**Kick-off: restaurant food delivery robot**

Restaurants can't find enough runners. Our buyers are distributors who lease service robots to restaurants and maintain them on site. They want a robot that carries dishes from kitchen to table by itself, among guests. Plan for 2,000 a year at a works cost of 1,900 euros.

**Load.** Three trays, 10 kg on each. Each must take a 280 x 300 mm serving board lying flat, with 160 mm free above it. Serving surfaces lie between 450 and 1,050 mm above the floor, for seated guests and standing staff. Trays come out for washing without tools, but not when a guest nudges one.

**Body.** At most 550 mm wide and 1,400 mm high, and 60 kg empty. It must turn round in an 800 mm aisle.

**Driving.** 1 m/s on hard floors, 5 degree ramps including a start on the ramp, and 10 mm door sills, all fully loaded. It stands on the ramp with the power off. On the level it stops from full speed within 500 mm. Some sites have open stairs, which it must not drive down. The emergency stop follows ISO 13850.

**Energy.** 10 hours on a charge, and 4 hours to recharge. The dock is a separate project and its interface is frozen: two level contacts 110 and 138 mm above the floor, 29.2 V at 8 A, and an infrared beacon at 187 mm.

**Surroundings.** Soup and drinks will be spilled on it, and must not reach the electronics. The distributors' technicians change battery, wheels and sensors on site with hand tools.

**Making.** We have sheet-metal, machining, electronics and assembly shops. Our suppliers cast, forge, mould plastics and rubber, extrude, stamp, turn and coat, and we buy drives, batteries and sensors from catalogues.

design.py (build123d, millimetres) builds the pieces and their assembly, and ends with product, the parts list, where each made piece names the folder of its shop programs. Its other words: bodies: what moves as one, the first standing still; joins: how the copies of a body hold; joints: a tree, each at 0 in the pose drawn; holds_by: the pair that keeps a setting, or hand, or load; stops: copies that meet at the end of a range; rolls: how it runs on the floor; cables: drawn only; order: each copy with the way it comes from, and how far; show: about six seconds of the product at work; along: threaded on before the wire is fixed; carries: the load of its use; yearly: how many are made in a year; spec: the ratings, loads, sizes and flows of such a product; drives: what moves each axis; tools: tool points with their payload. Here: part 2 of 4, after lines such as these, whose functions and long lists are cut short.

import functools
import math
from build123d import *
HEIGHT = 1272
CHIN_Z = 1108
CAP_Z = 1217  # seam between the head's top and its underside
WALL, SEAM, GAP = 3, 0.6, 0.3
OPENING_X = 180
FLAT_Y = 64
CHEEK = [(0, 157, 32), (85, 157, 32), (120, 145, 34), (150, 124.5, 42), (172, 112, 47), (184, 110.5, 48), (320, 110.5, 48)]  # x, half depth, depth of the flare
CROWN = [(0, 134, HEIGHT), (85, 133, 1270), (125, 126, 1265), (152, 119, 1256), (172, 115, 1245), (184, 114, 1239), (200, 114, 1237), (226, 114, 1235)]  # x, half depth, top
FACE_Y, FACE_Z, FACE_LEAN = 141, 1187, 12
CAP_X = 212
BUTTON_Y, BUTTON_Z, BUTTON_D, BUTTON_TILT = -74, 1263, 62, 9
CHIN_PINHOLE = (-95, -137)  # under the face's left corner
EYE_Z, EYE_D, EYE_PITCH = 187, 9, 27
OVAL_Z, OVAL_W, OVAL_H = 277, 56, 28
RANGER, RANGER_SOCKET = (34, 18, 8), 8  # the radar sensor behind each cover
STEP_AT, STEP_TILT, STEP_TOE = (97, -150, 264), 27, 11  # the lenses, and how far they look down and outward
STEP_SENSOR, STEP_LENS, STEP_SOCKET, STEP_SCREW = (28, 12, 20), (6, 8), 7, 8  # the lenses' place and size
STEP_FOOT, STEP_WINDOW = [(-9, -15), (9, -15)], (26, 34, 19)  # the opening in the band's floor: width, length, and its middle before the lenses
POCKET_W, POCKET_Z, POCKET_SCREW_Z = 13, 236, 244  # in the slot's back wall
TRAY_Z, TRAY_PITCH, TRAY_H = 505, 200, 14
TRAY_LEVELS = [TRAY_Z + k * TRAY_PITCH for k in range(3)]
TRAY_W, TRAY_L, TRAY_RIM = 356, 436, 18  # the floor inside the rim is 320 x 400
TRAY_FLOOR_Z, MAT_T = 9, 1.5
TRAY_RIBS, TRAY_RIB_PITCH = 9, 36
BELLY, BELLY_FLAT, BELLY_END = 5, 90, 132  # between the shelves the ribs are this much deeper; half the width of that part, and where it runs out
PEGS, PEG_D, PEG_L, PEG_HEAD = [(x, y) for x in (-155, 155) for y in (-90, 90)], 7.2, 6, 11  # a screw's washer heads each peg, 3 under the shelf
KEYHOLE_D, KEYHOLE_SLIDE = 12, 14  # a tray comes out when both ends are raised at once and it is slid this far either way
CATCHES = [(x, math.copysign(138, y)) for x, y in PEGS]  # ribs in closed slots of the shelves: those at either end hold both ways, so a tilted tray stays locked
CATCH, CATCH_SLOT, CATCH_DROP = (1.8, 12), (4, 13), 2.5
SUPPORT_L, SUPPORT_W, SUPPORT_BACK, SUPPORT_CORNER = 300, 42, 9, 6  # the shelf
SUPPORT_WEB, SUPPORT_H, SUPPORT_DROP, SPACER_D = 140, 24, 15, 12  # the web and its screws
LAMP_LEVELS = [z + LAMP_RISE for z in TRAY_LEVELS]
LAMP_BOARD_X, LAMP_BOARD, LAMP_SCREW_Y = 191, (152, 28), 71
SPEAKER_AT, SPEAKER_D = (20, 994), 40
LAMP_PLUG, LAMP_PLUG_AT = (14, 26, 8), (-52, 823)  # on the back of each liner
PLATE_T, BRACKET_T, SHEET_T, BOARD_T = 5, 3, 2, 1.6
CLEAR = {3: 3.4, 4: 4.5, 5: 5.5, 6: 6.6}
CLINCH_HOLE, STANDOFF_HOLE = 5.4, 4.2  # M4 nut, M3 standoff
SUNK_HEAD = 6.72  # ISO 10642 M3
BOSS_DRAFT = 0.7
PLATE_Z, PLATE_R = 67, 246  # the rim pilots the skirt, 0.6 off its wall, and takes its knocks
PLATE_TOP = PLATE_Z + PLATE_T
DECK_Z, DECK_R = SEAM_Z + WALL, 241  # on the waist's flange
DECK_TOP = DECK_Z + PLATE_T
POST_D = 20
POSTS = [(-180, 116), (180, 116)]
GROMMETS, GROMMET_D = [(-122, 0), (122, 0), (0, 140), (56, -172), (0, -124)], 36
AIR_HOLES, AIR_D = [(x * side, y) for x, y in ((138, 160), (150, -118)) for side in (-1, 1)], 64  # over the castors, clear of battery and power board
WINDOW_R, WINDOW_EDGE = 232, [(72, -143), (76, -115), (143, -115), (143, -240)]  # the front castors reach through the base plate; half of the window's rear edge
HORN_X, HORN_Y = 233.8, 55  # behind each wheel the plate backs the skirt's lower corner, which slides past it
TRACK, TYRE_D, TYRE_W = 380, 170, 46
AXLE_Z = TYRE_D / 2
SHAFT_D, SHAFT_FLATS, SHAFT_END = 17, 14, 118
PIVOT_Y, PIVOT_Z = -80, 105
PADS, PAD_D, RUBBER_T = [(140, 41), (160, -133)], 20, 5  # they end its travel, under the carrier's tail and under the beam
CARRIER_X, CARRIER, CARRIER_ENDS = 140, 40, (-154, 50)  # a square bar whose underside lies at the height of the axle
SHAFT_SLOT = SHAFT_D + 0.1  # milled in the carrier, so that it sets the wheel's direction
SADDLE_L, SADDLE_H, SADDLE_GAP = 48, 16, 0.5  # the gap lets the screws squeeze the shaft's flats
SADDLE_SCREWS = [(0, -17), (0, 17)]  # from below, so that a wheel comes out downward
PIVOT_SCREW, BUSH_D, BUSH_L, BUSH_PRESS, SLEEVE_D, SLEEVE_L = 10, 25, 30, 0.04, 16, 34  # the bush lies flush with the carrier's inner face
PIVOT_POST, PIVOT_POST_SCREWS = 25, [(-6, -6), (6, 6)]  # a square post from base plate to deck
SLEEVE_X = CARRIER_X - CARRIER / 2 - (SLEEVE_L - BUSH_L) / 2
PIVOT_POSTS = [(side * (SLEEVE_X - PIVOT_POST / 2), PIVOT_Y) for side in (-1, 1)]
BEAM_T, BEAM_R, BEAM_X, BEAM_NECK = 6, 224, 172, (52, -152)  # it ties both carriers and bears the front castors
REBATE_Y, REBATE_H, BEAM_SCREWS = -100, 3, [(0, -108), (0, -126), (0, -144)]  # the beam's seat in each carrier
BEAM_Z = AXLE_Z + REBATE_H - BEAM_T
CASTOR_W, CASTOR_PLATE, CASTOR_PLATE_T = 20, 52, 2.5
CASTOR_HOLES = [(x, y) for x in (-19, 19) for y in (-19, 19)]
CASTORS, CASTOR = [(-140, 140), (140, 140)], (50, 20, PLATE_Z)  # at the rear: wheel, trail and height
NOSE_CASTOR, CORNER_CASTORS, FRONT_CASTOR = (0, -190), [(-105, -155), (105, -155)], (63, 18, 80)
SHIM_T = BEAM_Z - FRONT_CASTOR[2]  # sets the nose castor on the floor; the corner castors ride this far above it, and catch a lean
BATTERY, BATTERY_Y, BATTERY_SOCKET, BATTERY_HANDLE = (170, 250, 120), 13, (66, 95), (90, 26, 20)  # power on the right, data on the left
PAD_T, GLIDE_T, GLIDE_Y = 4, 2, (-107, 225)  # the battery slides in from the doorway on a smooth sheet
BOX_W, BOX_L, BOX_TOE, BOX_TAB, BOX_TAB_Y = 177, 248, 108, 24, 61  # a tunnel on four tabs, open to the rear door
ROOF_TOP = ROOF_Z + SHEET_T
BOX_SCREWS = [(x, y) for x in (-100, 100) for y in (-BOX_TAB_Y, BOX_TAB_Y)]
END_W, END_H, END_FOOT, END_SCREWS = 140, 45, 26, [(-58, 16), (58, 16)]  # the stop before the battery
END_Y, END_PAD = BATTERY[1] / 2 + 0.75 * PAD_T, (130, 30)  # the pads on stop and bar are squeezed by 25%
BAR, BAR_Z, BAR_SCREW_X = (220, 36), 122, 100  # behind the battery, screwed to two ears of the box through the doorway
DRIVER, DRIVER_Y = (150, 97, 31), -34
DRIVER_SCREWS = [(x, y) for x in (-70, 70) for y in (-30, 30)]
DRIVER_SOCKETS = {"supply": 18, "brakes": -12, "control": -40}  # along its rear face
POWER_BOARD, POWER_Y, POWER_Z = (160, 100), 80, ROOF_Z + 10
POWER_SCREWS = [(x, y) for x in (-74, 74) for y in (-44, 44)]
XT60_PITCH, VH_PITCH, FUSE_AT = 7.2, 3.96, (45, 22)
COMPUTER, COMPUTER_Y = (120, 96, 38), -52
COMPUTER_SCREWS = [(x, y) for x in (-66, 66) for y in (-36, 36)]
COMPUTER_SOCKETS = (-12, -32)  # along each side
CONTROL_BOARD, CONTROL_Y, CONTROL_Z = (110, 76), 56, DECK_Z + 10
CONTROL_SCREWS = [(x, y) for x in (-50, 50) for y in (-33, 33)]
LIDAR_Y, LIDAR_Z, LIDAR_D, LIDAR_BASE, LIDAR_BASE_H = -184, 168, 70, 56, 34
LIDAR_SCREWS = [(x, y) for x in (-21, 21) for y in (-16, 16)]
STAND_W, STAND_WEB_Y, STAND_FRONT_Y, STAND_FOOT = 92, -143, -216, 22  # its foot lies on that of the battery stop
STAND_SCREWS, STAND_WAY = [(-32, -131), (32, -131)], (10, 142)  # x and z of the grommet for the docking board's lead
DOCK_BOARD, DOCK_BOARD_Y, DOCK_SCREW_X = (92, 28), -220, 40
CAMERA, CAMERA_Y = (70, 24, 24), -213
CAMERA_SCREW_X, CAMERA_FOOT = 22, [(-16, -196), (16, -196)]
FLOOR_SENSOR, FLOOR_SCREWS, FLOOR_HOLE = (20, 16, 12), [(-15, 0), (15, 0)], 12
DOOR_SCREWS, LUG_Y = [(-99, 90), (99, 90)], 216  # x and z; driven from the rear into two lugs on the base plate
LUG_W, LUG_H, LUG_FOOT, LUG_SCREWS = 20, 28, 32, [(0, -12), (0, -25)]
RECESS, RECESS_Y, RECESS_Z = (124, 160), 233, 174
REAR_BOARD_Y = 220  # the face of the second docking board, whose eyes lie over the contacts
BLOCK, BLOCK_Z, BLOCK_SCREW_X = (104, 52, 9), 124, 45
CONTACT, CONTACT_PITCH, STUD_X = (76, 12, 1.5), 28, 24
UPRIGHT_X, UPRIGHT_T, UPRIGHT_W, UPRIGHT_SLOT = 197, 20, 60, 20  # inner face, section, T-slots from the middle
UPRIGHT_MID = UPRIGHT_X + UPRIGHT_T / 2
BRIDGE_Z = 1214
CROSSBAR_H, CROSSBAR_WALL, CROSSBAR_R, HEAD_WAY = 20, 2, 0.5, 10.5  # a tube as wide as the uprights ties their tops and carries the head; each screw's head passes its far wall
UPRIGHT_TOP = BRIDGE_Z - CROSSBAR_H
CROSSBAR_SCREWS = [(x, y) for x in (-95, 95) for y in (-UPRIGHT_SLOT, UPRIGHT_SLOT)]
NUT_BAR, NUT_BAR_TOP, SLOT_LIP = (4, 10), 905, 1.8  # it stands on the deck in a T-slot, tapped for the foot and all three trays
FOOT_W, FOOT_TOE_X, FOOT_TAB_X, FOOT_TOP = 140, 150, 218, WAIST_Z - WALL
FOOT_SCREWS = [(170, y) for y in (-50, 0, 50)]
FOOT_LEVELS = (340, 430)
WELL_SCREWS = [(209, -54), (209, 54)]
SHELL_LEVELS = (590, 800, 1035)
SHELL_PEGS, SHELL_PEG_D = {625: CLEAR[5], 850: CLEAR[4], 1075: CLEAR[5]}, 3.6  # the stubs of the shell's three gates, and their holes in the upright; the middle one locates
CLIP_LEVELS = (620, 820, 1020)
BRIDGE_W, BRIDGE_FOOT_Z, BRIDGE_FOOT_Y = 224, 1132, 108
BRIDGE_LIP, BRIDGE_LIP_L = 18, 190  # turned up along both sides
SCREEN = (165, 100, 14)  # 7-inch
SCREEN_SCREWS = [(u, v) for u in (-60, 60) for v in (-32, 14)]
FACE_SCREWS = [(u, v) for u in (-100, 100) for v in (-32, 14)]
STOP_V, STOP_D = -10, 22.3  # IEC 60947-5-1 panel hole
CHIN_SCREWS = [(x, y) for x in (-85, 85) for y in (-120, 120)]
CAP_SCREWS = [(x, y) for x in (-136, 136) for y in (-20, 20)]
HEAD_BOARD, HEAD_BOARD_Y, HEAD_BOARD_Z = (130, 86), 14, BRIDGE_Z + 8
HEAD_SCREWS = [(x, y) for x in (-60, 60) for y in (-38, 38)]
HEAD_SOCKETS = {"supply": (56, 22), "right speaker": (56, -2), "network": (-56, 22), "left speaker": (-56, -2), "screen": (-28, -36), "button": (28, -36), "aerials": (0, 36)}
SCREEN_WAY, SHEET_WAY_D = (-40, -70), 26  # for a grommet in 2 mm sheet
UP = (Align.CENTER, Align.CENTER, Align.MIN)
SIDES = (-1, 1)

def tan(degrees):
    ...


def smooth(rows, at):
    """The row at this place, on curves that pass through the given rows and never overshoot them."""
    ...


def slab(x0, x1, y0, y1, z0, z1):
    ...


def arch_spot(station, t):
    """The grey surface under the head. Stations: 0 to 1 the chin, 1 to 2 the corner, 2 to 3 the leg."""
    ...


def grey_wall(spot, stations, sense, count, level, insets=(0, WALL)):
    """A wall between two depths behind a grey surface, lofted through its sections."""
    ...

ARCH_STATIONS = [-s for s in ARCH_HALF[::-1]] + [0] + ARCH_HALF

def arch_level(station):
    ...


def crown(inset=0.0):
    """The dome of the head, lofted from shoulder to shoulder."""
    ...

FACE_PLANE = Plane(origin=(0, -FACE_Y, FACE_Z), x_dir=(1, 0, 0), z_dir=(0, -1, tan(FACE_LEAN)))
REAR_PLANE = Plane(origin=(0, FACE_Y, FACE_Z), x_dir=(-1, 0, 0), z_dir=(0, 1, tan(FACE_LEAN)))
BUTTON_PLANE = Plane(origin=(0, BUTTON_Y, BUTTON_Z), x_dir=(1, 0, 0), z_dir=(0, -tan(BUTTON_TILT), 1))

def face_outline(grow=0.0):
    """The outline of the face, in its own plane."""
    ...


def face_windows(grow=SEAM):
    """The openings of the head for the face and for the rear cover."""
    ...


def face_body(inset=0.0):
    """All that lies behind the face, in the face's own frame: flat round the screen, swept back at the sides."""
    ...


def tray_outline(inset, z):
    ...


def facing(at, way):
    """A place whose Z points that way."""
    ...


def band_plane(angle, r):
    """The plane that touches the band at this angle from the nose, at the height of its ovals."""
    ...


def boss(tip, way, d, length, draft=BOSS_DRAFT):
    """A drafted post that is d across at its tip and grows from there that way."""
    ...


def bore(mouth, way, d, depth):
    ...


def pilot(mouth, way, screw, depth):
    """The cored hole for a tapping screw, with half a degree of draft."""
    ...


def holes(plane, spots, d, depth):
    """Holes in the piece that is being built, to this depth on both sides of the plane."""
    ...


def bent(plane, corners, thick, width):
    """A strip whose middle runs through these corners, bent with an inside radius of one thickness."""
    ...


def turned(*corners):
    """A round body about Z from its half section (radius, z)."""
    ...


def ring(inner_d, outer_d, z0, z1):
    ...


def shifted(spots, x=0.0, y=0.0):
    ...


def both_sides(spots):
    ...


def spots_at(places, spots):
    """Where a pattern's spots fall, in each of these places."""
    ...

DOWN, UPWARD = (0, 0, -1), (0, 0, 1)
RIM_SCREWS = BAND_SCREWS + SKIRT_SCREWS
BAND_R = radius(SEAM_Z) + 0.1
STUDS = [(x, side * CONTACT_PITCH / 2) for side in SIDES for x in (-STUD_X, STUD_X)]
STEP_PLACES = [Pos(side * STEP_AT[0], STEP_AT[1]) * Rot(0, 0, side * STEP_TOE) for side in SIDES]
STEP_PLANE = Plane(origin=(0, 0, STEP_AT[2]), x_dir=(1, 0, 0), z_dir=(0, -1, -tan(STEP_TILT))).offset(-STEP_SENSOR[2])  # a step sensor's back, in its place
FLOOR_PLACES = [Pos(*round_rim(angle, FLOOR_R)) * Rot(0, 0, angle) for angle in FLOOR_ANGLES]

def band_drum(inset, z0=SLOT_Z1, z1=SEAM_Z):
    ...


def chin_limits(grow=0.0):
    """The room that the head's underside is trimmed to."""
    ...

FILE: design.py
def make_head_underside():
    with BuildPart() as chin:
        add(grey_wall(arch_spot, ARCH_STATIONS, 1, 12, arch_level))
        add(chin_limits(), mode=Mode.INTERSECT)
        for x, y in CHIN_SCREWS:  # screw wells
            half, flare = smooth(CHEEK, abs(x))
            rise = flare * (1 - math.sqrt(1 - ((abs(y) - FLAT_Y) / (half - FLAT_Y)) ** 2))
            slope = 0.25 * math.copysign(1, y)
            well = boss((x, y, BRIDGE_FOOT_Z), DOWN, 13, 30)
            add(well.split(Plane(origin=(x, y, CHIN_Z + rise + WALL / 2), z_dir=(0, -slope, 1))))
            add(boss((x, y, BRIDGE_FOOT_Z - WALL), DOWN, 8.5, 30), mode=Mode.SUBTRACT)
        holes(Plane.XY.offset(BRIDGE_FOOT_Z), CHIN_SCREWS, CLEAR[4], 5)
        holes(Plane.XY.offset(CHIN_Z), CAP_SCREWS, 12, 8)  # for the driver
        holes(Plane.XY.offset(CHIN_Z), [CHIN_PINHOLE], 2.5, 24)
    return chin.part


def button_seat(inset=0.0):
    """The dish in the head's top in which the button lies."""
    return Solid.make_cone(BUTTON_D / 2 + 0.3 + inset * 0.6, BUTTON_D / 2 + 5.3 + inset * 1.2, 10 + inset, BUTTON_PLANE.offset(-inset))


def crown_room(inset):
    with BuildPart() as room:
        add(crown(inset))
        add(button_seat(inset), mode=Mode.SUBTRACT)
    return room.part


def make_head_top():
    with BuildPart() as top:
        add(crown_room(0))
        add(crown_room(WALL), mode=Mode.SUBTRACT)
        add(slab(-CAP_X, CAP_X, -200, 200, CAP_Z + GAP, HEIGHT + 5), mode=Mode.INTERSECT)
        add(face_windows(), mode=Mode.SUBTRACT)
        with BuildPart():  # bosses
            add([boss((*spot, BRIDGE_Z), UPWARD, 9.6, 60) for spot in CAP_SCREWS])
            add(crown(WALL / 2), mode=Mode.INTERSECT)
        add([pilot((*spot, BRIDGE_Z), UPWARD, 4.8, smooth(CROWN, abs(spot[0]))[1] - WALL - 1 - BRIDGE_Z) for spot in CAP_SCREWS], mode=Mode.SUBTRACT)
        holes(Plane.XY.offset(BUTTON_Z), [(0, BUTTON_Y)], 14, 8)
    return top.part


def head_panel():
    """What face and rear cover share: the swept plate and its four bosses."""
    with BuildPart() as panel:
        extrude(face_outline(), amount=50, both=True)
        add(face_body(), mode=Mode.INTERSECT)
        add(face_body(WALL), mode=Mode.SUBTRACT)
        add([boss((*spot, -SCREEN[2]), UPWARD, 7, SCREEN[2] - 2.5) for spot in FACE_SCREWS])
        add([pilot((*spot, -SCREEN[2]), UPWARD, 3.5, 10) for spot in FACE_SCREWS], mode=Mode.SUBTRACT)
    return panel.part


def make_face_panel():
    with BuildPart() as panel:
        add(head_panel())
        with BuildSketch(Plane.XY.offset(-10)):  # a rib round the screen stiffens the strips above and below it
            RectangleRounded(SCREEN[0] + 5.6, SCREEN[1] + 5.6, 4.8)
        extrude(amount=8, taper=-BOSS_DRAFT)
        with BuildSketch(Plane.XY.offset(-WALL)):
            RectangleRounded(SCREEN[0] + 1.8, SCREEN[1] + 1.8, 2.9)
        extrude(amount=-8, taper=-BOSS_DRAFT, mode=Mode.SUBTRACT)
        with BuildSketch():
            RectangleRounded(SCREEN[0] + 2 * GAP, SCREEN[1] + 2 * GAP, 2 + GAP)
        extrude(amount=5, both=True, mode=Mode.SUBTRACT)
    return panel.part


def make_rear_cover():
    with BuildPart() as cover:
        add(head_panel())
        add(boss((0, STOP_V, -SCREEN[2]), UPWARD, 46, SCREEN[2] - 2.5))  # a collar takes a blow on the stop button to the bridge
        add(boss((0, STOP_V, -WALL), DOWN, 42, SCREEN[2]), mode=Mode.SUBTRACT)
        holes(Plane.XY, [(0, STOP_V)], STOP_D, 5)
    return cover.part


def tray_room(inset):
    """The tray as a solid, this far inside its upper side and its edge."""
    with BuildPart() as room:
        loft([tray_outline(inset + along, z) for along, z in ((0, -bool(inset)), (0.4, TRAY_H - 2 - inset * 0.6), (2 - inset * 0.4, TRAY_H - inset))], ruled=True)
        loft([tray_outline(TRAY_RIM - inset * 0.3, TRAY_FLOOR_Z - inset), tray_outline(10 - inset * 0.3, TRAY_H - inset)], ruled=True, mode=Mode.SUBTRACT)
    return room.part


def make_tray():
    wall = 2.8
    under = TRAY_FLOOR_Z - wall
    with BuildPart() as tray:
        add(tray_room(0))
        add(tray_room(wall), mode=Mode.SUBTRACT)
        with BuildPart():  # ribs
            with BuildSketch(Plane.YZ):
                with GridLocations(TRAY_RIB_PITCH, 0, TRAY_RIBS, 1):
                    Polygon((-0.7, -BELLY), (0.7, -BELLY), (0.9, TRAY_H), (-0.9, TRAY_H), align=None)
            extrude(amount=TRAY_W / 2, both=True)
            with BuildSketch(Plane.XZ):
                half = [(BELLY_FLAT, -BELLY), (BELLY_END, 0), (TRAY_W / 2, 0), (TRAY_W / 2, TRAY_H)]
                Polygon(*half, *[(-x, z) for x, z in half[::-1]], align=None)
            extrude(amount=TRAY_L / 2, both=True, mode=Mode.INTERSECT)
            add(tray_room(wall / 2) + slab(-BELLY_END, BELLY_END, -TRAY_L / 2, TRAY_L / 2, -BELLY, 0), mode=Mode.INTERSECT)
        add([boss((*spot, -PEG_L), UPWARD, PEG_D - 0.2, under + PEG_L + 1) for spot in PEGS])
        add([pilot((*spot, -PEG_L), UPWARD, 3.5, under + PEG_L) for spot in PEGS], mode=Mode.SUBTRACT)
        with BuildSketch(Plane.XY.offset(-CATCH_DROP)):
            with Locations(CATCHES):
                Rectangle(*CATCH)
        extrude(amount=under + CATCH_DROP + 1, taper=-BOSS_DRAFT)
    return tray.part


def make_tray_mat():
    with BuildPart() as mat:
        extrude(tray_outline(TRAY_RIM + 0.5, 0), amount=MAT_T)
    return mat.part


def make_contact_block():
    width, height, depth = BLOCK
    with BuildPart() as block:
        with BuildSketch():
            RectangleRounded(width, height, 6)
        extrude(amount=depth, taper=1.5)
        with BuildSketch():
            RectangleRounded(width - 5, height - 5, 3.5)
        extrude(amount=depth - 2.5, taper=1.5, mode=Mode.SUBTRACT)
        add([boss((side * BLOCK_SCREW_X, 0, 0), UPWARD, 6, depth - 1) for side in SIDES])
        add([boss((*spot, 0), UPWARD, 8.5, depth - 1) for spot in STUDS])
        add([pilot((side * BLOCK_SCREW_X, 0, 0), UPWARD, 2.9, depth - 2) for side in SIDES], mode=Mode.SUBTRACT)
        add([boss((*spot, depth), DOWN, CLEAR[4], depth) for spot in STUDS], mode=Mode.SUBTRACT)
    return block.part


# ======== Sheet metal

CASTOR_SCREWS, NOSE_SCREWS, CORNER_SCREWS = ([spot for x, y in castors for spot in shifted(CASTOR_HOLES, x, y)] for castors in (CASTORS, [NOSE_CASTOR], CORNER_CASTORS))
END_SPOTS = [(x, BATTERY_Y - END_Y - y) for x, y in END_SCREWS]
LUG_SPOTS = [spot for x, _ in DOOR_SCREWS for spot in shifted(LUG_SCREWS, x, LUG_Y)]
FLOOR_SPOTS, STEP_SPOTS = spots_at(FLOOR_PLACES, FLOOR_SCREWS), spots_at(STEP_PLACES, STEP_FOOT)
PIVOT_SPOTS = [spot for x, y in PIVOT_POSTS for spot in shifted(PIVOT_POST_SCREWS, x, y)]
BEAM_SPOTS = both_sides(shifted(BEAM_SCREWS, CARRIER_X))
PLATE_THREADS = CASTOR_SCREWS + END_SPOTS + STAND_SCREWS + LUG_SPOTS  # M5


def make_base_plate():
    tyre_way = (TYRE_W + 12, TYRE_D + 8)
    with BuildPart() as plate:
        with BuildSketch() as outline:
            Circle(PLATE_R)
            Rectangle(2 * HORN_X, 2 * PLATE_R + 2, mode=Mode.INTERSECT)
            for side in SIDES:  # ways for tyre, brake, saddle and motor lead
                with Locations((side * TRACK / 2, 0)):
                    RectangleRounded(*tyre_way, 6, mode=Mode.SUBTRACT)
                with Locations((side * (TRACK / 2 + 50), HORN_Y)):
                    Rectangle(100, HORN_Y + tyre_way[1] / 2, align=(Align.CENTER, Align.MAX), mode=Mode.SUBTRACT)
                with Locations((side * (CARRIER_X + 10), 0)):
                    RectangleRounded(CARRIER + 36, SADDLE_L + 12, 6, mode=Mode.SUBTRACT)
                with Locations((side * (SHAFT_END - 15), 20)):
                    RectangleRounded(32, 64, 6, mode=Mode.SUBTRACT)
            fillet([v for v in outline.vertices() if abs(v.X) > TRACK / 2 and min(abs(v.Y - HORN_Y), abs(v.Y + tyre_way[1] / 2)) < 0.01], 5)
        extrude(amount=PLATE_T)
        with BuildSketch() as window:
            Polygon(*[(-x, y) for x, y in WINDOW_EDGE], *WINDOW_EDGE[::-1], align=None)
            Circle(WINDOW_R, mode=Mode.INTERSECT)
            fillet(window.vertices(), 6)
        extrude(amount=PLATE_T, mode=Mode.SUBTRACT)
        holes(Plane.XY, PLATE_THREADS, 5, PLATE_T)
        holes(Plane.XY, shifted(BOX_SCREWS, y=BATTERY_Y), CLEAR[4], PLATE_T)
        holes(Plane.XY, POSTS + PIVOT_SPOTS, CLEAR[6], PLATE_T)
        holes(Plane.XY, spots_at(FLOOR_PLACES, [(0, 0)]), FLOOR_HOLE, PLATE_T)
        holes(Plane.XY, FLOOR_SPOTS, 3, PLATE_T)
    return plate.part


def make_castor_beam():
    edge = [BEAM_NECK, (CARRIER_X - CARRIER / 2, REBATE_Y), (BEAM_X, REBATE_Y), (BEAM_X, -BEAM_R - 10)]
    with BuildPart() as beam:
        with BuildSketch() as outline:
            Polygon(*[(-x, y) for x, y in edge], *edge[::-1], align=None)
            Circle(BEAM_R, mode=Mode.INTERSECT)
            fillet(outline.vertices(), 8)
        extrude(amount=BEAM_T)
        holes(Plane.XY, NOSE_SCREWS + CORNER_SCREWS, 5, BEAM_T)
        holes(Plane.XY, BEAM_SPOTS, CLEAR[6], BEAM_T)
    return beam.part


def castor_base(thick):
    """The outline and the holes of a castor's plate, hanging from z = 0."""
    with BuildPart() as plate:
        with BuildSketch():
            RectangleRounded(CASTOR_PLATE, CASTOR_PLATE, 6)
        extrude(amount=-thick)
        holes(Plane.XY, CASTOR_HOLES, CLEAR[5], thick)
    return plate.part


def make_castor_shim():
    return castor_base(SHIM_T)


def make_deck():
    with BuildPart() as deck:
        with BuildSketch():
            Circle(DECK_R)
            with Locations(GROMMETS):
                Circle(GROMMET_D / 2, mode=Mode.SUBTRACT)
            with Locations(AIR_HOLES):
                Circle(AIR_D / 2, mode=Mode.SUBTRACT)
        extrude(amount=PLATE_T)
        holes(Plane.XY, POSTS + PIVOT_SPOTS, CLEAR[6], PLATE_T)
        holes(Plane.XY, UPRIGHT_ENDS, CLEAR[5], PLATE_T)
        holes(Plane.XY, both_sides(FOOT_SCREWS), 5, PLATE_T)
        holes(Plane.XY, shifted(COMPUTER_SCREWS, y=COMPUTER_Y) + CAMERA_FOOT + STEP_SPOTS + RIM_SCREWS, 4, PLATE_T)
        holes(Plane.XY, shifted(CONTROL_SCREWS, y=CONTROL_Y), STANDOFF_HOLE, PLATE_T)
    return deck.part


def make_battery_box():
    half = SHEET_T / 2
    x, roof = BOX_W / 2 - half, Plane.XY.offset(ROOF_TOP - PLATE_TOP)
    top, near, far = roof.origin.Z - half, BOX_TAB_Y - BOX_TAB / 2, BOX_TAB_Y + BOX_TAB / 2
    with BuildPart() as box:
        add(bent(Plane.XZ, [(-BOX_TOE, half), (-x, half), (-x, top), (x, top), (x, half), (BOX_TOE, half)], SHEET_T, BOX_L))
        add([slab(-BOX_W, BOX_W, *span, -1, 12) for span in ((-BOX_L, -far), (-near, near), (far, BOX_L))], mode=Mode.SUBTRACT)
        for side in SIDES:  # ears for the bar; their bends lead the battery in
            add(bent(Plane.XY.offset(BAR_Z - PLATE_TOP), [(side * x, BOX_L / 2 - 10), (side * x, END_Y - half), (side * BAR[0] / 2, END_Y - half)], SHEET_T, BAR[1]))
        holes(Plane.XZ.offset(-END_Y), [(side * BAR_SCREW_X, BAR_Z - PLATE_TOP) for side in SIDES], CLINCH_HOLE, SHEET_T)
        holes(Plane.XY, BOX_SCREWS, CLINCH_HOLE, SHEET_T)
        holes(roof, shifted(DRIVER_SCREWS, y=DRIVER_Y - BATTERY_Y), 4, SHEET_T)
        holes(roof, shifted(POWER_SCREWS, y=POWER_Y - BATTERY_Y), STANDOFF_HOLE, SHEET_T)
    return box.part


def make_battery_stop():
    half = SHEET_T / 2
    with BuildPart() as stop:
        add(bent(Plane.YZ, [(half, END_H), (half, half), (END_FOOT, half)], SHEET_T, END_W))
        fillet(stop.edges().filter_by(Axis.Y).group_by(Axis.Z)[-1], 5)
        holes(Plane.XY, END_SCREWS + [(x, BATTERY_Y - END_Y - y) for x, y in STAND_SCREWS], CLEAR[5], SHEET_T)
    return stop.part


def make_battery_bar():
    with BuildPart() as bar:
        with BuildSketch():
            RectangleRounded(*BAR, 5)
        extrude(amount=BRACKET_T)
        holes(Plane.XY, [(side * BAR_SCREW_X, 0) for side in SIDES], CLEAR[5], BRACKET_T)
    return bar.part


def make_door_lug():
    half = SHEET_T / 2
    with BuildPart() as lug:
        add(bent(Plane.YZ, [(-half, LUG_H), (-half, half), (-LUG_FOOT, half)], SHEET_T, LUG_W))
        fillet(lug.edges().filter_by(Axis.Y).group_by(Axis.Z)[-1], 4)
        holes(Plane.XY, LUG_SCREWS, CLEAR[5], SHEET_T)
        holes(Plane.XZ, [(0, DOOR_SCREWS[0][1] - PLATE_TOP)], CLINCH_HOLE, SHEET_T)
    return lug.part


def flat_pad(width, length, thick):
    with BuildPart() as pad:
        with BuildSketch():
            RectangleRounded(width, length, 8)
        extrude(amount=thick)
    return pad.part


def make_battery_pad():
    return flat_pad(BATTERY[0] - 10, GLIDE_Y[1] - GLIDE_Y[0], GLIDE_T)


def make_stop_pad():
    return flat_pad(*END_PAD, PAD_T)


def make_droop_pad():
    with BuildPart() as pad:
        with BuildSketch():
            Circle(PAD_D / 2)
        extrude(amount=RUBBER_T)
    return pad.part

def make_lidar_stand():
    half = SHEET_T / 2
    foot = PLATE_TOP + SHEET_T + half
    with BuildPart() as stand:
        add(bent(Plane.YZ, [(STAND_WEB_Y + STAND_FOOT, foot), (STAND_WEB_Y, foot), (STAND_WEB_Y, LIDAR_Z - half), (STAND_FRONT_Y + half, LIDAR_Z - half), (STAND_FRONT_Y + half, EYE_Z + 10)], SHEET_T, STAND_W))
        holes(Plane.XY.offset(foot), STAND_SCREWS, CLEAR[5], SHEET_T)
        holes(Plane.XZ.offset(-STAND_WEB_Y), [STAND_WAY], SHEET_WAY_D, SHEET_T)
        holes(Plane.XY.offset(LIDAR_Z), shifted(LIDAR_SCREWS, y=LIDAR_Y), CLEAR[3], SHEET_T)
        holes(Plane.XZ.offset(-STAND_FRONT_Y), [(side * DOCK_SCREW_X, EYE_Z) for side in SIDES], STANDOFF_HOLE, SHEET_T)
    return stand.part


def make_step_bracket():
    half = SHEET_T / 2
    low, foot = STEP_PLANE.from_local_coords((0, -STEP_SENSOR[1] / 2 - 1, -half)), DECK_Z - half
    with BuildPart() as bracket:
        add(bent(Plane.YZ, [(low.Y, low.Z), (low.Y - (foot - low.Z) * tan(STEP_TILT), foot), (STEP_FOOT[0][1] - 8, foot)], SHEET_T, STEP_SENSOR[0] + 4))
        holes(STEP_PLANE, [(side * STEP_SCREW, 0) for side in SIDES], CLEAR[3], SHEET_T + 1)
        holes(Plane.XY.offset(DECK_Z), STEP_FOOT, CLEAR[4], SHEET_T)
    return bracket.part


def make_camera_bracket():
    half = SHEET_T / 2
    with BuildPart() as bracket:
        add(bent(Plane.YZ, [(CAMERA_Y + half, OVAL_Z - 10), (CAMERA_Y + half, DECK_Z - half), (CAMERA_Y + 26, DECK_Z - half)], SHEET_T, 60))
        holes(Plane.XZ.offset(-CAMERA_Y), [(side * CAMERA_SCREW_X, OVAL_Z) for side in SIDES], CLEAR[3], SHEET_T)
        holes(Plane.XY.offset(DECK_Z), CAMERA_FOOT, CLEAR[4], SHEET_T)
    return bracket.part


def make_charge_contact():
    with BuildPart() as contact:
        with BuildSketch():
            SlotOverall(*CONTACT[:2])
        extrude(amount=CONTACT[2])
        holes(Plane.XY, [(side * STUD_X, 0) for side in SIDES], 4, CONTACT[2])
    return contact.part


def make_upright_foot():
    half = BRACKET_T / 2
    web = UPRIGHT_X - half
    with BuildPart() as foot:
        add(bent(Plane.XZ, [(FOOT_TOE_X, DECK_TOP + half), (web, DECK_TOP + half), (web, FOOT_TOP - half), (FOOT_TAB_X + 2, FOOT_TOP - half)], BRACKET_T, FOOT_W))
        add(slab(web - 5, FOOT_TAB_X + 5, -UPRIGHT_W / 2 - 3, UPRIGHT_W / 2 + 3, FOOT_TOP - 12, FOOT_TOP + 1), mode=Mode.SUBTRACT)
        holes(Plane.XY.offset(DECK_TOP), FOOT_SCREWS, CLEAR[5], BRACKET_T)
        holes(Plane.YZ.offset(web), [(y, z) for z in FOOT_LEVELS for y in (-UPRIGHT_SLOT, UPRIGHT_SLOT)], CLEAR[5], BRACKET_T)
        holes(Plane.XY.offset(FOOT_TOP), WELL_SCREWS, 3, BRACKET_T)
    return foot.part


def make_tray_support():
    half = BRACKET_T / 2
    with BuildPart() as support:
        add(bent(Plane.XZ, [(-SUPPORT_W, -half), (-half, -half), (-half, -SUPPORT_H)], BRACKET_T, SUPPORT_WEB))
        fillet(support.edges().filter_by(Axis.X).group_by(Axis.Z)[0], SUPPORT_CORNER)
        with BuildSketch():
            with Locations((-(SUPPORT_W + SUPPORT_BACK) / 2, 0)):
                RectangleRounded(SUPPORT_W - SUPPORT_BACK, SUPPORT_L, SUPPORT_CORNER)
        extrude(amount=-BRACKET_T)
        fillet([e for e in support.edges().filter_by(Axis.Z) if math.hypot(e.center().X + SUPPORT_BACK, abs(e.center().Y) - SUPPORT_WEB / 2) < 0.1], 2)
        with BuildSketch():  # keyholes, open both ways, and the catches' slots
            with Locations([(x - OPENING_X, y) for x, y in PEGS if x > 0]):
                Rectangle(PEG_D + 0.6, 2 * KEYHOLE_SLIDE)
                with GridLocations(0, 2 * KEYHOLE_SLIDE, 1, 2):
                    Circle(KEYHOLE_D / 2)
            with Locations([(x - OPENING_X, y) for x, y in CATCHES if x > 0]):
                RectangleRounded(*CATCH_SLOT, 0.8)
        extrude(amount=-BRACKET_T, mode=Mode.SUBTRACT)
        holes(Plane.YZ, [(side * UPRIGHT_SLOT, -SUPPORT_DROP) for side in SIDES], CLEAR[5], BRACKET_T)
    return support.part


def make_head_bridge():
    half = SHEET_T / 2
    behind = FACE_Y - (SCREEN[2] + half) / math.cos(math.radians(FACE_LEAN))
    front = [(-BRIDGE_FOOT_Y, BRIDGE_FOOT_Z + half)] + [((z - FACE_Z) * tan(FACE_LEAN) - behind, z) for z in (BRIDGE_FOOT_Z + half, BRIDGE_Z + half)]
    top = Plane.XY.offset(BRIDGE_Z)
    with BuildPart() as bridge:
        add(bent(Plane.YZ, front + [(-y, z) for y, z in front[::-1]], SHEET_T, BRIDGE_W))
        for side in SIDES:
            lip = side * (BRIDGE_W / 2 + 1.5 * SHEET_T)
            add(bent(Plane.XZ, [(side * (BRIDGE_W / 2 - 10), BRIDGE_Z + half), (lip, BRIDGE_Z + half), (lip, BRIDGE_Z + BRIDGE_LIP)], SHEET_T, BRIDGE_LIP_L))
        holes(top, CROSSBAR_SCREWS, CLINCH_HOLE, SHEET_T)
        holes(top, shifted(HEAD_SCREWS, y=HEAD_BOARD_Y), STANDOFF_HOLE, SHEET_T)
        holes(top, [SCREEN_WAY], SHEET_WAY_D, SHEET_T)  # for the screen's lead
        holes(Plane.XY.offset(BRIDGE_FOOT_Z), CHIN_SCREWS, CLINCH_HOLE, SHEET_T)
        holes(FACE_PLANE.offset(-SCREEN[2]), SCREEN_SCREWS, CLEAR[3], SHEET_T + 1)
        for plane in (FACE_PLANE, REAR_PLANE):
            holes(plane.offset(-SCREEN[2]), FACE_SCREWS, 4, SHEET_T + 1)
            holes(plane.offset(-SCREEN[2]), [(0, STOP_V)], 40, SHEET_T + 1)
    return bridge.part


# ======== Turned, milled and sawn pieces

TAP_DEPTH, DRILL_DEPTH = 15, 20  # M6, in posts and carriers


def tapped_end(z, way):
    """The half section of an M6 hole in an end face."""
    return [(0, z + way * (DRILL_DEPTH + 2.5 / tan(59))), (2.5, z + way * DRILL_DEPTH), (2.5, z + way * TAP_DEPTH), (3, z + way * TAP_DEPTH), (3, z)]


def make_post():
    r, length = POST_D / 2, DECK_Z - PLATE_TOP
    with BuildPart() as post:
        add(turned(*tapped_end(0, 1), (r - 0.5, 0), (r, 0.5), (r, length - 0.5), (r - 0.5, length), *tapped_end(length, -1)[::-1]))
    return post.part


SKIRT_TAP = 10  # M4, in the pivot posts


def make_pivot_post():
    length = DECK_Z - PLATE_TOP
    with BuildPart() as post:
        Box(PIVOT_POST, PIVOT_POST, length, align=UP)
        with Locations(PIVOT_POST_SCREWS):
            add([turned((0, z), *tapped_end(z, way)[::-1]) for z, way in ((0, 1), (length, -1))], mode=Mode.SUBTRACT)
        holes(Plane.YZ, [(0, PIVOT_Z - PLATE_TOP)], PIVOT_SCREW, PIVOT_POST)
        holes(Plane.XZ.offset(PIVOT_POST / 2), [(0, POCKET_SCREW_Z - PLATE_TOP)], 4, SKIRT_TAP)
        holes(Plane.XZ, [(0, POCKET_SCREW_Z - PLATE_TOP)], 3.3, PIVOT_POST)
    return post.part


def make_wheel_carrier():
    (front, rear), half = CARRIER_ENDS, CARRIER / 2
    with BuildPart() as carrier:
        add(slab(-half, half, front, rear, 0, CARRIER))
        Box(CARRIER, SHAFT_SLOT, SHAFT_FLATS / 2, align=UP, mode=Mode.SUBTRACT)
        chamfer([e for e in carrier.edges().filter_by(Axis.X).group_by(Axis.Z)[0] if abs(e.center().Y) < SHAFT_D], 0.5)
        add(slab(-half, half, front, REBATE_Y, 0, REBATE_H), mode=Mode.SUBTRACT)
        holes(Plane.YZ, [(PIVOT_Y, PIVOT_Z - AXLE_Z)], BUSH_D, half)  # H7
        chamfer(carrier.edges().filter_by(GeomType.CIRCLE).group_by(Axis.X)[-1], 1)
        for spots, z in ((SADDLE_SCREWS, 0), (BEAM_SCREWS, REBATE_H)):
            with Locations(spots):
                add(turned((0, z), *tapped_end(z, 1)[::-1]), mode=Mode.SUBTRACT)
    return carrier.part


SADDLE_SLOT = (SHAFT_D + 0.2, SHAFT_FLATS / 2 - SADDLE_GAP)


def make_shaft_saddle():
    with BuildPart() as saddle:
        Box(CARRIER, SADDLE_L, SADDLE_H, align=UP)
        with Locations((0, 0, SADDLE_H - SADDLE_SLOT[1])):
            Box(CARRIER, *SADDLE_SLOT, align=UP, mode=Mode.SUBTRACT)
        chamfer([e for e in saddle.edges().filter_by(Axis.X).group_by(Axis.Z)[-1] if abs(e.center().Y) < SHAFT_D], 0.5)
        holes(Plane.XY, SADDLE_SCREWS, CLEAR[6], SADDLE_H)
    return saddle.part


PORT_D, PORT_TAP = 4.2, 18
UPRIGHT_ENDS = both_sides([(UPRIGHT_MID, -UPRIGHT_SLOT), (UPRIGHT_MID, UPRIGHT_SLOT)])
NUT_LEVELS = [z - DECK_TOP for z in (*FOOT_LEVELS, *(z - SUPPORT_DROP for z in TRAY_LEVELS))]
CROSSBAR_HOLES = [(UPRIGHT_ENDS, CLEAR[5], -1), (CROSSBAR_SCREWS, CLEAR[4], 1), (CAP_SCREWS, CLEAR[5], 1)]  # places, size, and the wall that is clamped


def upright_section():
    """20 x 60 with a screw port and two 6 mm T-slots at each end."""
    with BuildSketch() as section:
        RectangleRounded(UPRIGHT_T, UPRIGHT_W, 1.5)
        RectangleRounded(UPRIGHT_T - 4, 2 * UPRIGHT_SLOT - 15, 1.5, mode=Mode.SUBTRACT)
        with GridLocations(UPRIGHT_T - 7.9, 2 * UPRIGHT_SLOT, 2, 2):
            RectangleRounded(4.3, 11, 0.5, mode=Mode.SUBTRACT)
        with GridLocations(UPRIGHT_T - 2, 2 * UPRIGHT_SLOT, 2, 2):
            Rectangle(3, 6.2, mode=Mode.SUBTRACT)
        with GridLocations(0, 2 * UPRIGHT_SLOT, 1, 2):
            Circle(PORT_D / 2, mode=Mode.SUBTRACT)
    return section.sketch


def make_upright():
    length = UPRIGHT_TOP - DECK_TOP
    with BuildPart() as upright:
        extrude(upright_section(), amount=length)
        for z in (0, length):
            holes(Plane.XY.offset(z), [(0, side * UPRIGHT_SLOT) for side in SIDES], 5, PORT_TAP)
        holes(Plane.YZ, [(0, z - DECK_TOP) for z in SHELL_LEVELS], CLEAR[4], UPRIGHT_T)
        for z, d in SHELL_PEGS.items():
            holes(Plane.YZ, [(0, z - DECK_TOP)], d, UPRIGHT_T)
        holes(Plane.YZ, [(side * UPRIGHT_SLOT, z) for side in SIDES for z in NUT_LEVELS], CLEAR[5], UPRIGHT_T)  # for the screws' ends
    return upright.part


def make_nut_bar():
    with BuildPart() as bar:
        Box(*NUT_BAR, NUT_BAR_TOP - DECK_TOP, align=UP)
        holes(Plane.YZ, [(0, z) for z in NUT_LEVELS], 5, NUT_BAR[0])
    return bar.part


def make_crossbar():
    with BuildPart() as bar:
        with BuildSketch(Plane.YZ):
            RectangleRounded(UPRIGHT_W, CROSSBAR_H, CROSSBAR_R)
            Rectangle(UPRIGHT_W - 2 * CROSSBAR_WALL, CROSSBAR_H - 2 * CROSSBAR_WALL, mode=Mode.SUBTRACT)
        extrude(amount=UPRIGHT_X + UPRIGHT_T, both=True)
        for spots, d, side in CROSSBAR_HOLES:
            holes(Plane.XY.offset(side * CROSSBAR_H / 2), spots, d, CROSSBAR_WALL)
            holes(Plane.XY.offset(-side * CROSSBAR_H / 2), spots, HEAD_WAY, CROSSBAR_WALL)
    return bar.part


# ======== Circuit boards


def bare_board(size, screws):
    with BuildPart() as board:
        with BuildSketch():
            RectangleRounded(*size, 3)
            with Locations(screws):
                Circle(1.6, mode=Mode.SUBTRACT)
        extrude(amount=BOARD_T)
    return board.part


def make_power_board():
    with BuildPart() as board:
        add(bare_board(POWER_BOARD, POWER_SCREWS))
        holes(Plane.XY, [FUSE_AT], 2.4, BOARD_T)  # for the fuse holder's peg
    return board.part


def make_control_board():
    return bare_board(CONTROL_BOARD, CONTROL_SCREWS)


def make_lamp_board():
    return bare_board(LAMP_BOARD, [(side * LAMP_SCREW_Y, 0) for side in SIDES])


def make_docking_board():
    return bare_board(DOCK_BOARD, [(side * DOCK_SCREW_X, 0) for side in SIDES])


# ======== Hub motor, bought as one unit. Z points outward from the middle of the tyre

RIM_D, MAGNET_D, STATOR_D, STATOR_BORE, STACK = 138, 126, 117, 60, 24
POLES, TEETH = 30, 27
BACK_IRON_D, SLOT_MOUTH = 134, 2  # a steel ring, cast into the rotor, returns the magnets' flux; each slot is open to the air gap
LEAD_HOLE, LEAD_LEVELS = 4, (-5.5, 6.5, 29)  # the lead's cores leave the hollow shaft for winding, encoder and brake
MOTOR_BEARINGS = {"inner": (SHAFT_D, 35, -18, -8), "outer": (15, 32, 10, 19)}  # 6003 and 6002: bore, outside, from, to
FLATS_Z = CARRIER_X + CARRIER / 2 - TRACK / 2
BRAKE_D, BRAKE_BORE, BRAKE_Z = 80, 12, (26, 40)  # the magnet, with its springs and armature, on the outer end of the shaft
LEVER_L, LEVER_W, LEVER_T, LEVER_SWING = 56, 10, 2.5, 90  # its cam draws the armature back; it clicks in at both ends, and a finger reaches it under the skirt's edge
LEVER_REST, LEVER_PIN, LEVER_PIN_R = -90 - LEVER_SWING / 2, 4, 30


def make_tyre():
    with BuildPart() as tyre:
        add(ring(RIM_D, TYRE_D, -TYRE_W / 2, TYRE_W / 2))
        fillet(tyre.edges().filter_by(GeomType.CIRCLE).group_by(SortBy.RADIUS)[-1], 8)
        add([ring(TYRE_D - 4, TYRE_D + 2, z - 1, z + 1) for z in (-7, 7)], mode=Mode.SUBTRACT)
    return tyre.part


def make_motor_back_iron():
    return ring(MAGNET_D, BACK_IRON_D, -STACK / 2, STACK / 2)


def make_motor_rotor():
    _, seat, z0, z1 = MOTOR_BEARINGS["outer"]
    with BuildPart() as rotor:
        add(turned((13, 23), (RIM_D / 2, 23), (RIM_D / 2, -21), (MAGNET_D / 2, -21), (MAGNET_D / 2, z1), (21, z1), (21, z0), (seat / 2, z0), (seat / 2, z1), (13, z1)))
        add(make_motor_back_iron(), mode=Mode.SUBTRACT)
    return rotor.part


def make_motor_cover():
    _, seat, z0, z1 = MOTOR_BEARINGS["inner"]
    with BuildPart() as cover:
        add(turned((14, -25), (RIM_D / 2, -25), (RIM_D / 2, -21), (22, -21), (22, z1), (seat / 2, z1), (seat / 2, z0), (14, z0)))
    return cover.part


def make_motor_magnets():
    with BuildPart() as magnets:
        with BuildSketch():
            Circle(MAGNET_D / 2)
            Circle(STATOR_D / 2 + 0.6, mode=Mode.SUBTRACT)
            with PolarLocations(STATOR_D / 2, POLES):
                Rectangle(6, 1.5, mode=Mode.SUBTRACT)
        extrude(amount=STACK / 2, both=True)
    return magnets.part


def stator_slots(grow):
    with BuildSketch() as slots:
        with PolarLocations(0, TEETH):
            Polygon((38 - grow, -1.8 - grow), (55 + grow, -3.8 - grow), (55 + grow, 3.8 + grow), (38 - grow, 1.8 + grow), align=None)
    return slots.sketch


def make_motor_stator():
    with BuildPart() as stator:
        add(ring(STATOR_BORE, STATOR_D, -STACK / 2, STACK / 2))
        extrude(stator_slots(0), amount=STACK, both=True, mode=Mode.SUBTRACT)
        with PolarLocations(STATOR_D / 2, TEETH):
            Box(10, SLOT_MOUTH, STACK, mode=Mode.SUBTRACT)
    return stator.part


def make_motor_winding():
    with BuildPart() as winding:
        extrude(stator_slots(-0.2), amount=STACK / 2 + 1, both=True)
        add([ring(74, 112, side * STACK / 2, side * (STACK / 2 + 4.5)) for side in SIDES])
    return winding.part


def make_motor_shaft():
    end, r = SHAFT_END - TRACK / 2, SHAFT_D / 2
    bore_d, _, z0, z1 = MOTOR_BEARINGS["outer"]
    carrier = [(r, -8), (11, -8), (11, -3), (26, -3), (26, -10), (STATOR_BORE / 2, -10), (STATOR_BORE / 2, 10), (26, 10), (26, 3), (10, 3), (10, z0)]
    with BuildPart() as shaft:
        add(turned((4, end), (r - 0.5, end), (r, end + 0.5), *carrier, (bore_d / 2, z0), (bore_d / 2, z1), (BRAKE_BORE / 2, z1), (BRAKE_BORE / 2, BRAKE_Z[1]), (4, BRAKE_Z[1])))
        add([slab(-r, r, *sorted((side * SHAFT_FLATS / 2, side * SHAFT_D)), end, FLATS_Z) for side in SIDES], mode=Mode.SUBTRACT)
        holes(Plane.YZ, [(0, z) for z in LEAD_LEVELS], LEAD_HOLE, SHAFT_D)
    return shaft.part


def make_motor_bearing(which):
    bore_d, outside, z0, z1 = MOTOR_BEARINGS[which]
    race = (outside - bore_d) / 6.5
    with BuildPart() as bearing:
        add(ring(bore_d, outside - 0.06, z0, z1))
        add([ring(bore_d + 2 * race, outside - 2 * race, z - 0.8, z + 0.8) for z in (z0, z1)], mode=Mode.SUBTRACT)
    return bearing.part


def make_motor_seal():
    with BuildPart() as seal:
        add(turned((SHAFT_D / 2, -25), (14, -25), (14, -19), (12.5, -19), (12.5, -23.5), (10, -23.5), (10, -20), (SHAFT_D / 2, -20)))
    return seal.part


def make_encoder_board():
    with BuildPart() as board:
        add(ring(21, 51, 3, 4.6))
        with PolarLocations(21, 3):
            with Locations((0, 0, 4.6)):
                Box(5, 6, 2, align=UP)
    return board.part


def make_encoder_ring():
    with BuildPart() as track:
        add(ring(34, 46, 7.6, 10))
    return track.part


def make_brake_magnet():
    with BuildPart() as magnet:
        add(ring(BRAKE_BORE, BRAKE_D, *BRAKE_Z))
        for angle, side in ((LEVER_REST, -1), (LEVER_REST + LEVER_SWING, 1)):  # the lever's stops
            add(bore((LEVER_PIN_R, side * (LEVER_W + LEVER_PIN) / 2, BRAKE_Z[1]), UPWARD, LEVER_PIN, LEVER_T).rotate(Axis.Z, angle))
    return magnet.part


def make_brake_lever():
    with BuildPart() as lever:
        with BuildSketch(Plane.XY.offset(BRAKE_Z[1])):
            Circle(LEVER_W)
            SlotCenterPoint((LEVER_L / 2, 0), (LEVER_L, 0), LEVER_W)
        extrude(amount=LEVER_T)
        add([bore((0, 0, BRAKE_Z[1]), DOWN, 7.9, 8), bore((LEVER_L, 0, BRAKE_Z[1]), DOWN, LEVER_W, 10)])  # its pin in the hollow shaft, and its knob
    return lever.part


def make_brake_disc():
    with BuildPart() as disc:
        add(ring(40, BRAKE_D, TYRE_W / 2, BRAKE_Z[0] - 0.2))
    return disc.part


def make_brake_cap():
    with BuildPart() as cap:
        add(ring(BRAKE_D + 2, BRAKE_D + 6, TYRE_W / 2, BRAKE_Z[1] - 1))
    return cap.part


# ======== Other bought units


def make_castor_plate():
    with BuildPart() as plate:
        add(castor_base(CASTOR_PLATE_T))
        add(ring(0, 34, -8, -CASTOR_PLATE_T))
    return plate.part


def fork(top, trail, axle):
    """Two legs from a crown at `top` down to an axle."""
    with BuildPart() as legs:
        with BuildSketch(Plane.YZ):
            with BuildLine():
                Polyline((trail - 7, axle), (-17, top), (17, top), (trail + 7, axle))
                ThreePointArc((trail + 7, axle), (trail, axle - 7), (trail - 7, axle))
            make_face()
        extrude(amount=CASTOR_W / 2 + 3, both=True)
        add(slab(-CASTOR_W / 2 - 1, CASTOR_W / 2 + 1, -40, 40, axle - 10, top - 3), mode=Mode.SUBTRACT)
        add(bore((-CASTOR_W / 2 - 3, trail, axle), (1, 0, 0), 6, CASTOR_W + 6))
    return legs.part


def make_castor_fork(d, trail, height):
    with BuildPart() as swivel:
        add(fork(-10, trail, d / 2 - height))
        add(ring(0, 32, -12, -8.05))
    return swivel.part


def make_castor_wheel(d):
    with BuildPart() as wheel:
        add(ring(6.1, d, -CASTOR_W / 2, CASTOR_W / 2))
        fillet(wheel.edges().filter_by(GeomType.CIRCLE).group_by(SortBy.RADIUS)[-1], 4)
        add([ring(14, d - 14, side * (CASTOR_W / 2 - 3), side * CASTOR_W) for side in SIDES], mode=Mode.SUBTRACT)
    return wheel.part


def make_pivot_bush():
    """The outer tube and the rubber, which is bonded to the sleeve."""
    with BuildPart() as bush:
        add(ring(SLEEVE_D, BUSH_D + BUSH_PRESS, (SLEEVE_L - BUSH_L) / 2, (SLEEVE_L + BUSH_L) / 2))
        chamfer(bush.edges().filter_by(GeomType.CIRCLE).group_by(SortBy.RADIUS)[-1], 0.5)
    return bush.part


def make_pivot_sleeve():
    return ring(PIVOT_SCREW + 0.1, SLEEVE_D, 0, SLEEVE_L)


def cased(size, edge, sockets):
    """A unit's case, standing on z = 0, with its sockets (x, y, z, and their sizes)."""
    with BuildPart() as case:
        with BuildSketch():
            RectangleRounded(*size[:2], edge)
        extrude(amount=size[2])
        for x, y, z, *box in sockets:
            with Locations((x, y, z)):
                Box(*box)
    return case.part


def finned(size, sockets, screws):
    """A case with cooling fins and a mounting flange."""
    width, length, height = size
    with BuildPart() as unit:
        add(cased(size, 3, sockets))
        with Locations((0, 0, height)):
            with GridLocations(8, 0, int(width / 8) - 1, 1):
                Box(5, length, 12, mode=Mode.SUBTRACT)
        with BuildSketch():
            RectangleRounded(2 * screws[-1][0] + 11, length - 8, 3)
        extrude(amount=SHEET_T)
        holes(Plane.XY, screws, CLEAR[4], SHEET_T)
    return unit.part


def make_battery():
    (x, z), (width, reach, high), rear = BATTERY_SOCKET, BATTERY_HANDLE, BATTERY[1] / 2
    with BuildPart() as battery:
        add(cased(BATTERY, 6, [(x, rear, z, 18, 10, 10), (-x, rear, z, 10, 10, 6)]))
        add(bent(Plane.XY.offset(z), [(-width / 2, rear - 2), (-width / 2, rear + reach), (width / 2, rear + reach), (width / 2, rear - 2)], 4, high))
    return battery.part


def make_servo_driver():
    width, length, height = DRIVER
    sockets = [(side * (width / 2 - 11), 0, 15, 10, 30, 12) for side in SIDES] + [(x, length / 2 + 4, 15, 16, 10, 12) for x in DRIVER_SOCKETS.values()]
    return finned((width - 22, length, height), sockets, DRIVER_SCREWS)


def make_computer():
    width, length, _ = COMPUTER
    sockets = [(side * width / 2, y, 18, 6, 15, 12) for side in SIDES for y in COMPUTER_SOCKETS] + [(30, -length / 2, 18, 14, 6, 8), (0, -length / 2, 18, 15, 6, 12), (-10, length / 2 + 4, 15, 14, 10, 12)]
    return finned(COMPUTER, sockets, COMPUTER_SCREWS)


def make_lidar():
    with BuildPart() as lidar:
        add(cased((LIDAR_BASE, LIDAR_BASE, LIDAR_BASE_H), 6, [(0, LIDAR_BASE / 2, 12, 14, 8, 10)]))
        add(turned((0, LIDAR_BASE_H), (LIDAR_D / 2, LIDAR_BASE_H), (LIDAR_D / 2, 56), (LIDAR_D / 2 - 1.5, 58), (LIDAR_D / 2 - 1.5, 81), (LIDAR_D / 2 - 4, 83), (0, 83)))
        holes(Plane.XY, LIDAR_SCREWS, 3, 7)
    return lidar.part


def make_depth_camera():
    with BuildPart() as camera:
        add(cased(CAMERA, 8, [(CAMERA[0] / 2, 0, 8, 6, 9, 9)]))
        holes(Plane.XY.offset(CAMERA[2]), [(-12, 0), (12, 0)], 13, 2)
        holes(Plane.XY, [(side * CAMERA_SCREW_X, 0) for side in SIDES], 3, 7)
    return camera.part


def make_ranger():
    """As it lies on the back of a cover in the nose's place; its tape takes up the curve."""
    width, height, depth = RANGER
    back = band_plane(0, BAND_R - WALL - depth)
    with BuildPart() as ranger:
        add(cased((width, height, depth + 2), 4, [(side * RANGER_SOCKET, 0, 0, 9, 4, 6) for side in SIDES]).moved(back.location))
        add(band_drum(WALL - 0.15), mode=Mode.INTERSECT)
    return ranger.part


def make_floor_sensor():
    width, length, height = FLOOR_SENSOR
    with BuildPart() as sensor:
        add(cased(FLOOR_SENSOR, 2, [(0, 0, height, 8, 4, 6)]))
        with BuildSketch():
            RectangleRounded(width + 18, length - 6, 2)
        extrude(amount=SHEET_T)
        holes(Plane.XY, FLOOR_SCREWS, CLEAR[3], SHEET_T)
        holes(Plane.XY, [(0, 0)], FLOOR_HOLE - 4, 1)
    return sensor.part


def make_step_sensor():
    _, height, depth = STEP_SENSOR
    with BuildPart() as sensor:
        add(cased(STEP_SENSOR, 3, [(side * STEP_SOCKET, height / 2, depth / 2, 9, 6, 4) for side in SIDES]))
        holes(Plane.XY.offset(depth), [(side * STEP_LENS[0], 0) for side in SIDES], STEP_LENS[1], 1)
        holes(Plane.XY, [(side * STEP_SCREW, 0) for side in SIDES], 3, 7)
    return sensor.part


def make_lamp_plug():
    return cased(LAMP_PLUG, 1, [])


def make_touchscreen():
    with BuildPart() as screen:
        add(cased(SCREEN, 2, [(0, STOP_V, 0, 18, 7, 8)]))
        holes(Plane.XY, SCREEN_SCREWS, 3, 7)
    return screen.part


def make_interface_board():
    with BuildPart() as board:
        add(bare_board(HEAD_BOARD, HEAD_SCREWS))
        with Locations(Plane.XY.offset(BOARD_T)):
            with Locations(list(HEAD_SOCKETS.values())):
                Box(12, 12, 9, align=UP)
            Box(38, 38, 3, align=UP)
            with GridLocations(6, 0, 7, 1):
                Box(2, 38, 11, align=UP)
    return board.part


def make_speaker():
    with BuildPart() as speaker:
        add(turned((0, 3), (10, 3), (17.5, 0), (SPEAKER_D / 2, 0), (SPEAKER_D / 2, 3), (11, 6), (11, 9), (0, 9)))
        with Locations((0, 14, 6)):  # its socket
            Box(6, 8, 6)
    return speaker.part


def make_top_button():
    r = BUTTON_D / 2
    with BuildPart() as button:
        add(turned((0, -12), (5, -12), (5, 0), (r, 0), (r, 1.6), (r - 1.5, 3), (r - 12, 3), (r - 14, 1.5), (r - 16, 3.2), (0, 3.8)))
    return button.part


def make_aerial():
    return cased((44, 10, 1), 1, [])


def make_panel_part(d, length, *head):
    """A switch or socket with a threaded body below z = 0 and its head (radius, z) above."""
    with BuildPart() as body:
        add(turned((0, -length), (d / 2 - 1.5, -length), (d / 2 - 1.5, -12), (d / 2, -12), (d / 2, 0), *head))
    return body.part


def make_grommet(hole, sheet):
    r = hole / 2
    with BuildPart() as grommet:
        add(turned((r - 3, -2), (r + 2, -2), (r + 2, 0), (r, 0), (r, sheet), (r + 2, sheet), (r + 2, sheet + 2), (r - 3, sheet + 2)))
    return grommet.part


def make_cable_clip():
    with BuildPart() as clip:
        Box(19, 19, 2, align=UP)
        Box(15, 8, 11.5, align=UP)
        add(slab(-6, 6, -5, 5, 2, 10), mode=Mode.SUBTRACT)
    return clip.part


def make_ring_terminal():
    with BuildPart() as terminal:
        add(ring(4.3, 8, 0, 0.8))
        add([slab(3, 9, -2, 2, 0, 0.8), bore((7, 0, 2.7), (1, 0, 0), 5.2, 10)])
    return terminal.part


# ======== Standard parts

BUTTON_HEADS = {3: (5.7, 1.65, 2), 4: (7.6, 2.2, 2.5), 5: (9.5, 2.75, 3), 6: (10.5, 3.3, 4), 10: (17.5, 5.5, 6)}  # ISO 7380: across, high, key
PAN_HEADS = {2.9: (5.5, 2.4), 3.5: (6.6, 2.9), 4.2: (8, 3.5), 4.8: (9.1, 4)}


@functools.cache
def make_screw(spec):
    kind, size = spec.split()
    d, length = (float(n) for n in size.lstrip("M").split("x"))
    with BuildPart() as screw:
        if kind == "TAPPING":
            head, high = PAN_HEADS[d]
            add(turned((0, -length), (0.1 * d, -length), (d / 2, 0.8 * d - length), (d / 2, 0), (head / 2, 0), (head / 2, 0.55 * high), (0.32 * head, high), (0, high)))
            with Locations((0, 0, high)):
                Box(0.9 * d, 0.2 * d, high, mode=Mode.SUBTRACT)
                Box(0.2 * d, 0.9 * d, high, mode=Mode.SUBTRACT)
        elif kind == "ISO10642":
            add(turned((0, -length), (0.39 * d, -length), (d / 2, 0.12 * d - length), (d / 2, (d - SUNK_HEAD) / 2), (SUNK_HEAD / 2, 0), (0, 0)))
            with BuildSketch():
                RegularPolygon(1, 6, major_radius=False)
            extrude(amount=-1.1, mode=Mode.SUBTRACT)
        else:
            head, high, key = BUTTON_HEADS[d]
            add(turned((0, -length), (0.39 * d, -length), (d / 2, 0.12 * d - length), (d / 2, 0), (head / 2, 0), (head / 2, 0.15 * high), (0.42 * head, 0.5 * high), (0.62 * key, high), (0, high)))
            with BuildSketch(Plane.XY.offset(high)):
                RegularPolygon(key / 2, 6, major_radius=False)
            extrude(amount=-0.6 * high, mode=Mode.SUBTRACT)
    return screw.part


def make_nut(d, flats, high):
    with BuildPart() as nut:
        with BuildSketch():
            RegularPolygon(flats / 2, 6, major_radius=False)
            Circle(d / 2, mode=Mode.SUBTRACT)
        extrude(amount=high)
    return nut.part


def make_lock_nut():
    with BuildPart() as nut:
        add(make_nut(4, 7, 3.2))
        add(ring(4, 6.6, 3.2, 5))
    return nut.part


def make_peg_screw():
    with BuildPart() as screw:
        add(ring(0, PEG_HEAD, 0, 1))
        with Locations((0, 0, 1)):
            add(make_screw("TAPPING 3.5x9.5"))
    return screw.part


def make_clinch_nut():
    d, shank, across, high = 4, CLINCH_HOLE / 2, 7.9, 2
    return turned((d / 2, -0.9), (shank, -0.9), (shank, 0), (across / 2, 0), (across / 2, high), (d / 2, high))


def make_standoff(length):
    return ring(3, STANDOFF_HOLE, 0, length)


# ======== Places

HALVES = [Rot(0, 0, 180), Rot(0, 0, 0)]  # left pillar, right pillar
WHEELS = [Plane(origin=(side * TRACK / 2, 0, AXLE_Z), x_dir=(0, side, 0), z_dir=(side, 0, 0)).location for side in SIDES]
CARRIERS = [(side * CARRIER_X, 0) for side in SIDES]
PIVOTS = [facing((side * SLEEVE_X, PIVOT_Y, PIVOT_Z), (side, 0, 0)) for side in SIDES]
REAR_SWIVELS = [Pos(x, y, PLATE_Z) for x, y in CASTORS]
FRONT_SWIVELS = [Pos(*NOSE_CASTOR, BEAM_Z - SHIM_T) * Rot(0, 0, 180)] + [Pos(x, y, BEAM_Z) for x, y in CORNER_CASTORS]
REAR_AXLES, FRONT_AXLES = ([place * facing((0, trail, d / 2 - height), (1, 0, 0)) for place in places] for places, (d, trail, height) in ((REAR_SWIVELS, CASTOR), (FRONT_SWIVELS, FRONT_CASTOR)))
STEP_BACKS = [Plane(place * STEP_PLANE.location) for place in STEP_PLACES]
LAMPS = [(side, z) for side in SIDES for z in LAMP_LEVELS]
FOOT_SLOTS = [(y, z) for z in FOOT_LEVELS for y in (-UPRIGHT_SLOT, UPRIGHT_SLOT)]

BLOCK_PLANE = Plane(origin=(0, RECESS_Y, BLOCK_Z), x_dir=(-1, 0, 0), z_dir=(0, 1, 0))
CAMERA_PLANE = Plane(origin=(0, CAMERA_Y, OVAL_Z), x_dir=(1, 0, 0), z_dir=(0, -1, 0))
DOCK_PLANE = Plane(origin=(0, DOCK_BOARD_Y, EYE_Z), x_dir=(1, 0, 0), z_dir=(0, -1, 0))
REAR_DOCK_PLANE = Plane(origin=(0, REAR_BOARD_Y - BOARD_T, EYE_Z), x_dir=(-1, 0, 0), z_dir=(0, 1, 0))
BAR_PLANE = Plane(origin=(0, BATTERY_Y + END_Y, BAR_Z), x_dir=(-1, 0, 0), z_dir=(0, 1, 0))
BAR_SCREWS = [(side * BAR_SCREW_X, 0) for side in SIDES]
AERIALS = [(-52, 42), (52, 42)]
SADDLE_Z = AXLE_Z - SADDLE_GAP - SADDLE_H
FRONT_STOP = Pos(0, BATTERY_Y - END_Y, PLATE_TOP) * Rot(0, 0, 180)
WIRED_STUDS = [(x, y) for x, y in STUDS if x < 0]
MOTOR_LEAD_Z, FLOOR_LEAD_Z, FLOOR_CLIPS = AXLE_Z + 78, 183, (122, 50)
CLIPS = [Plane(origin=(side * UPRIGHT_MID, UPRIGHT_W / 2, z), x_dir=(1, 0, 0), z_dir=(0, 1, 0)).location for side in SIDES for z in CLIP_LEVELS]
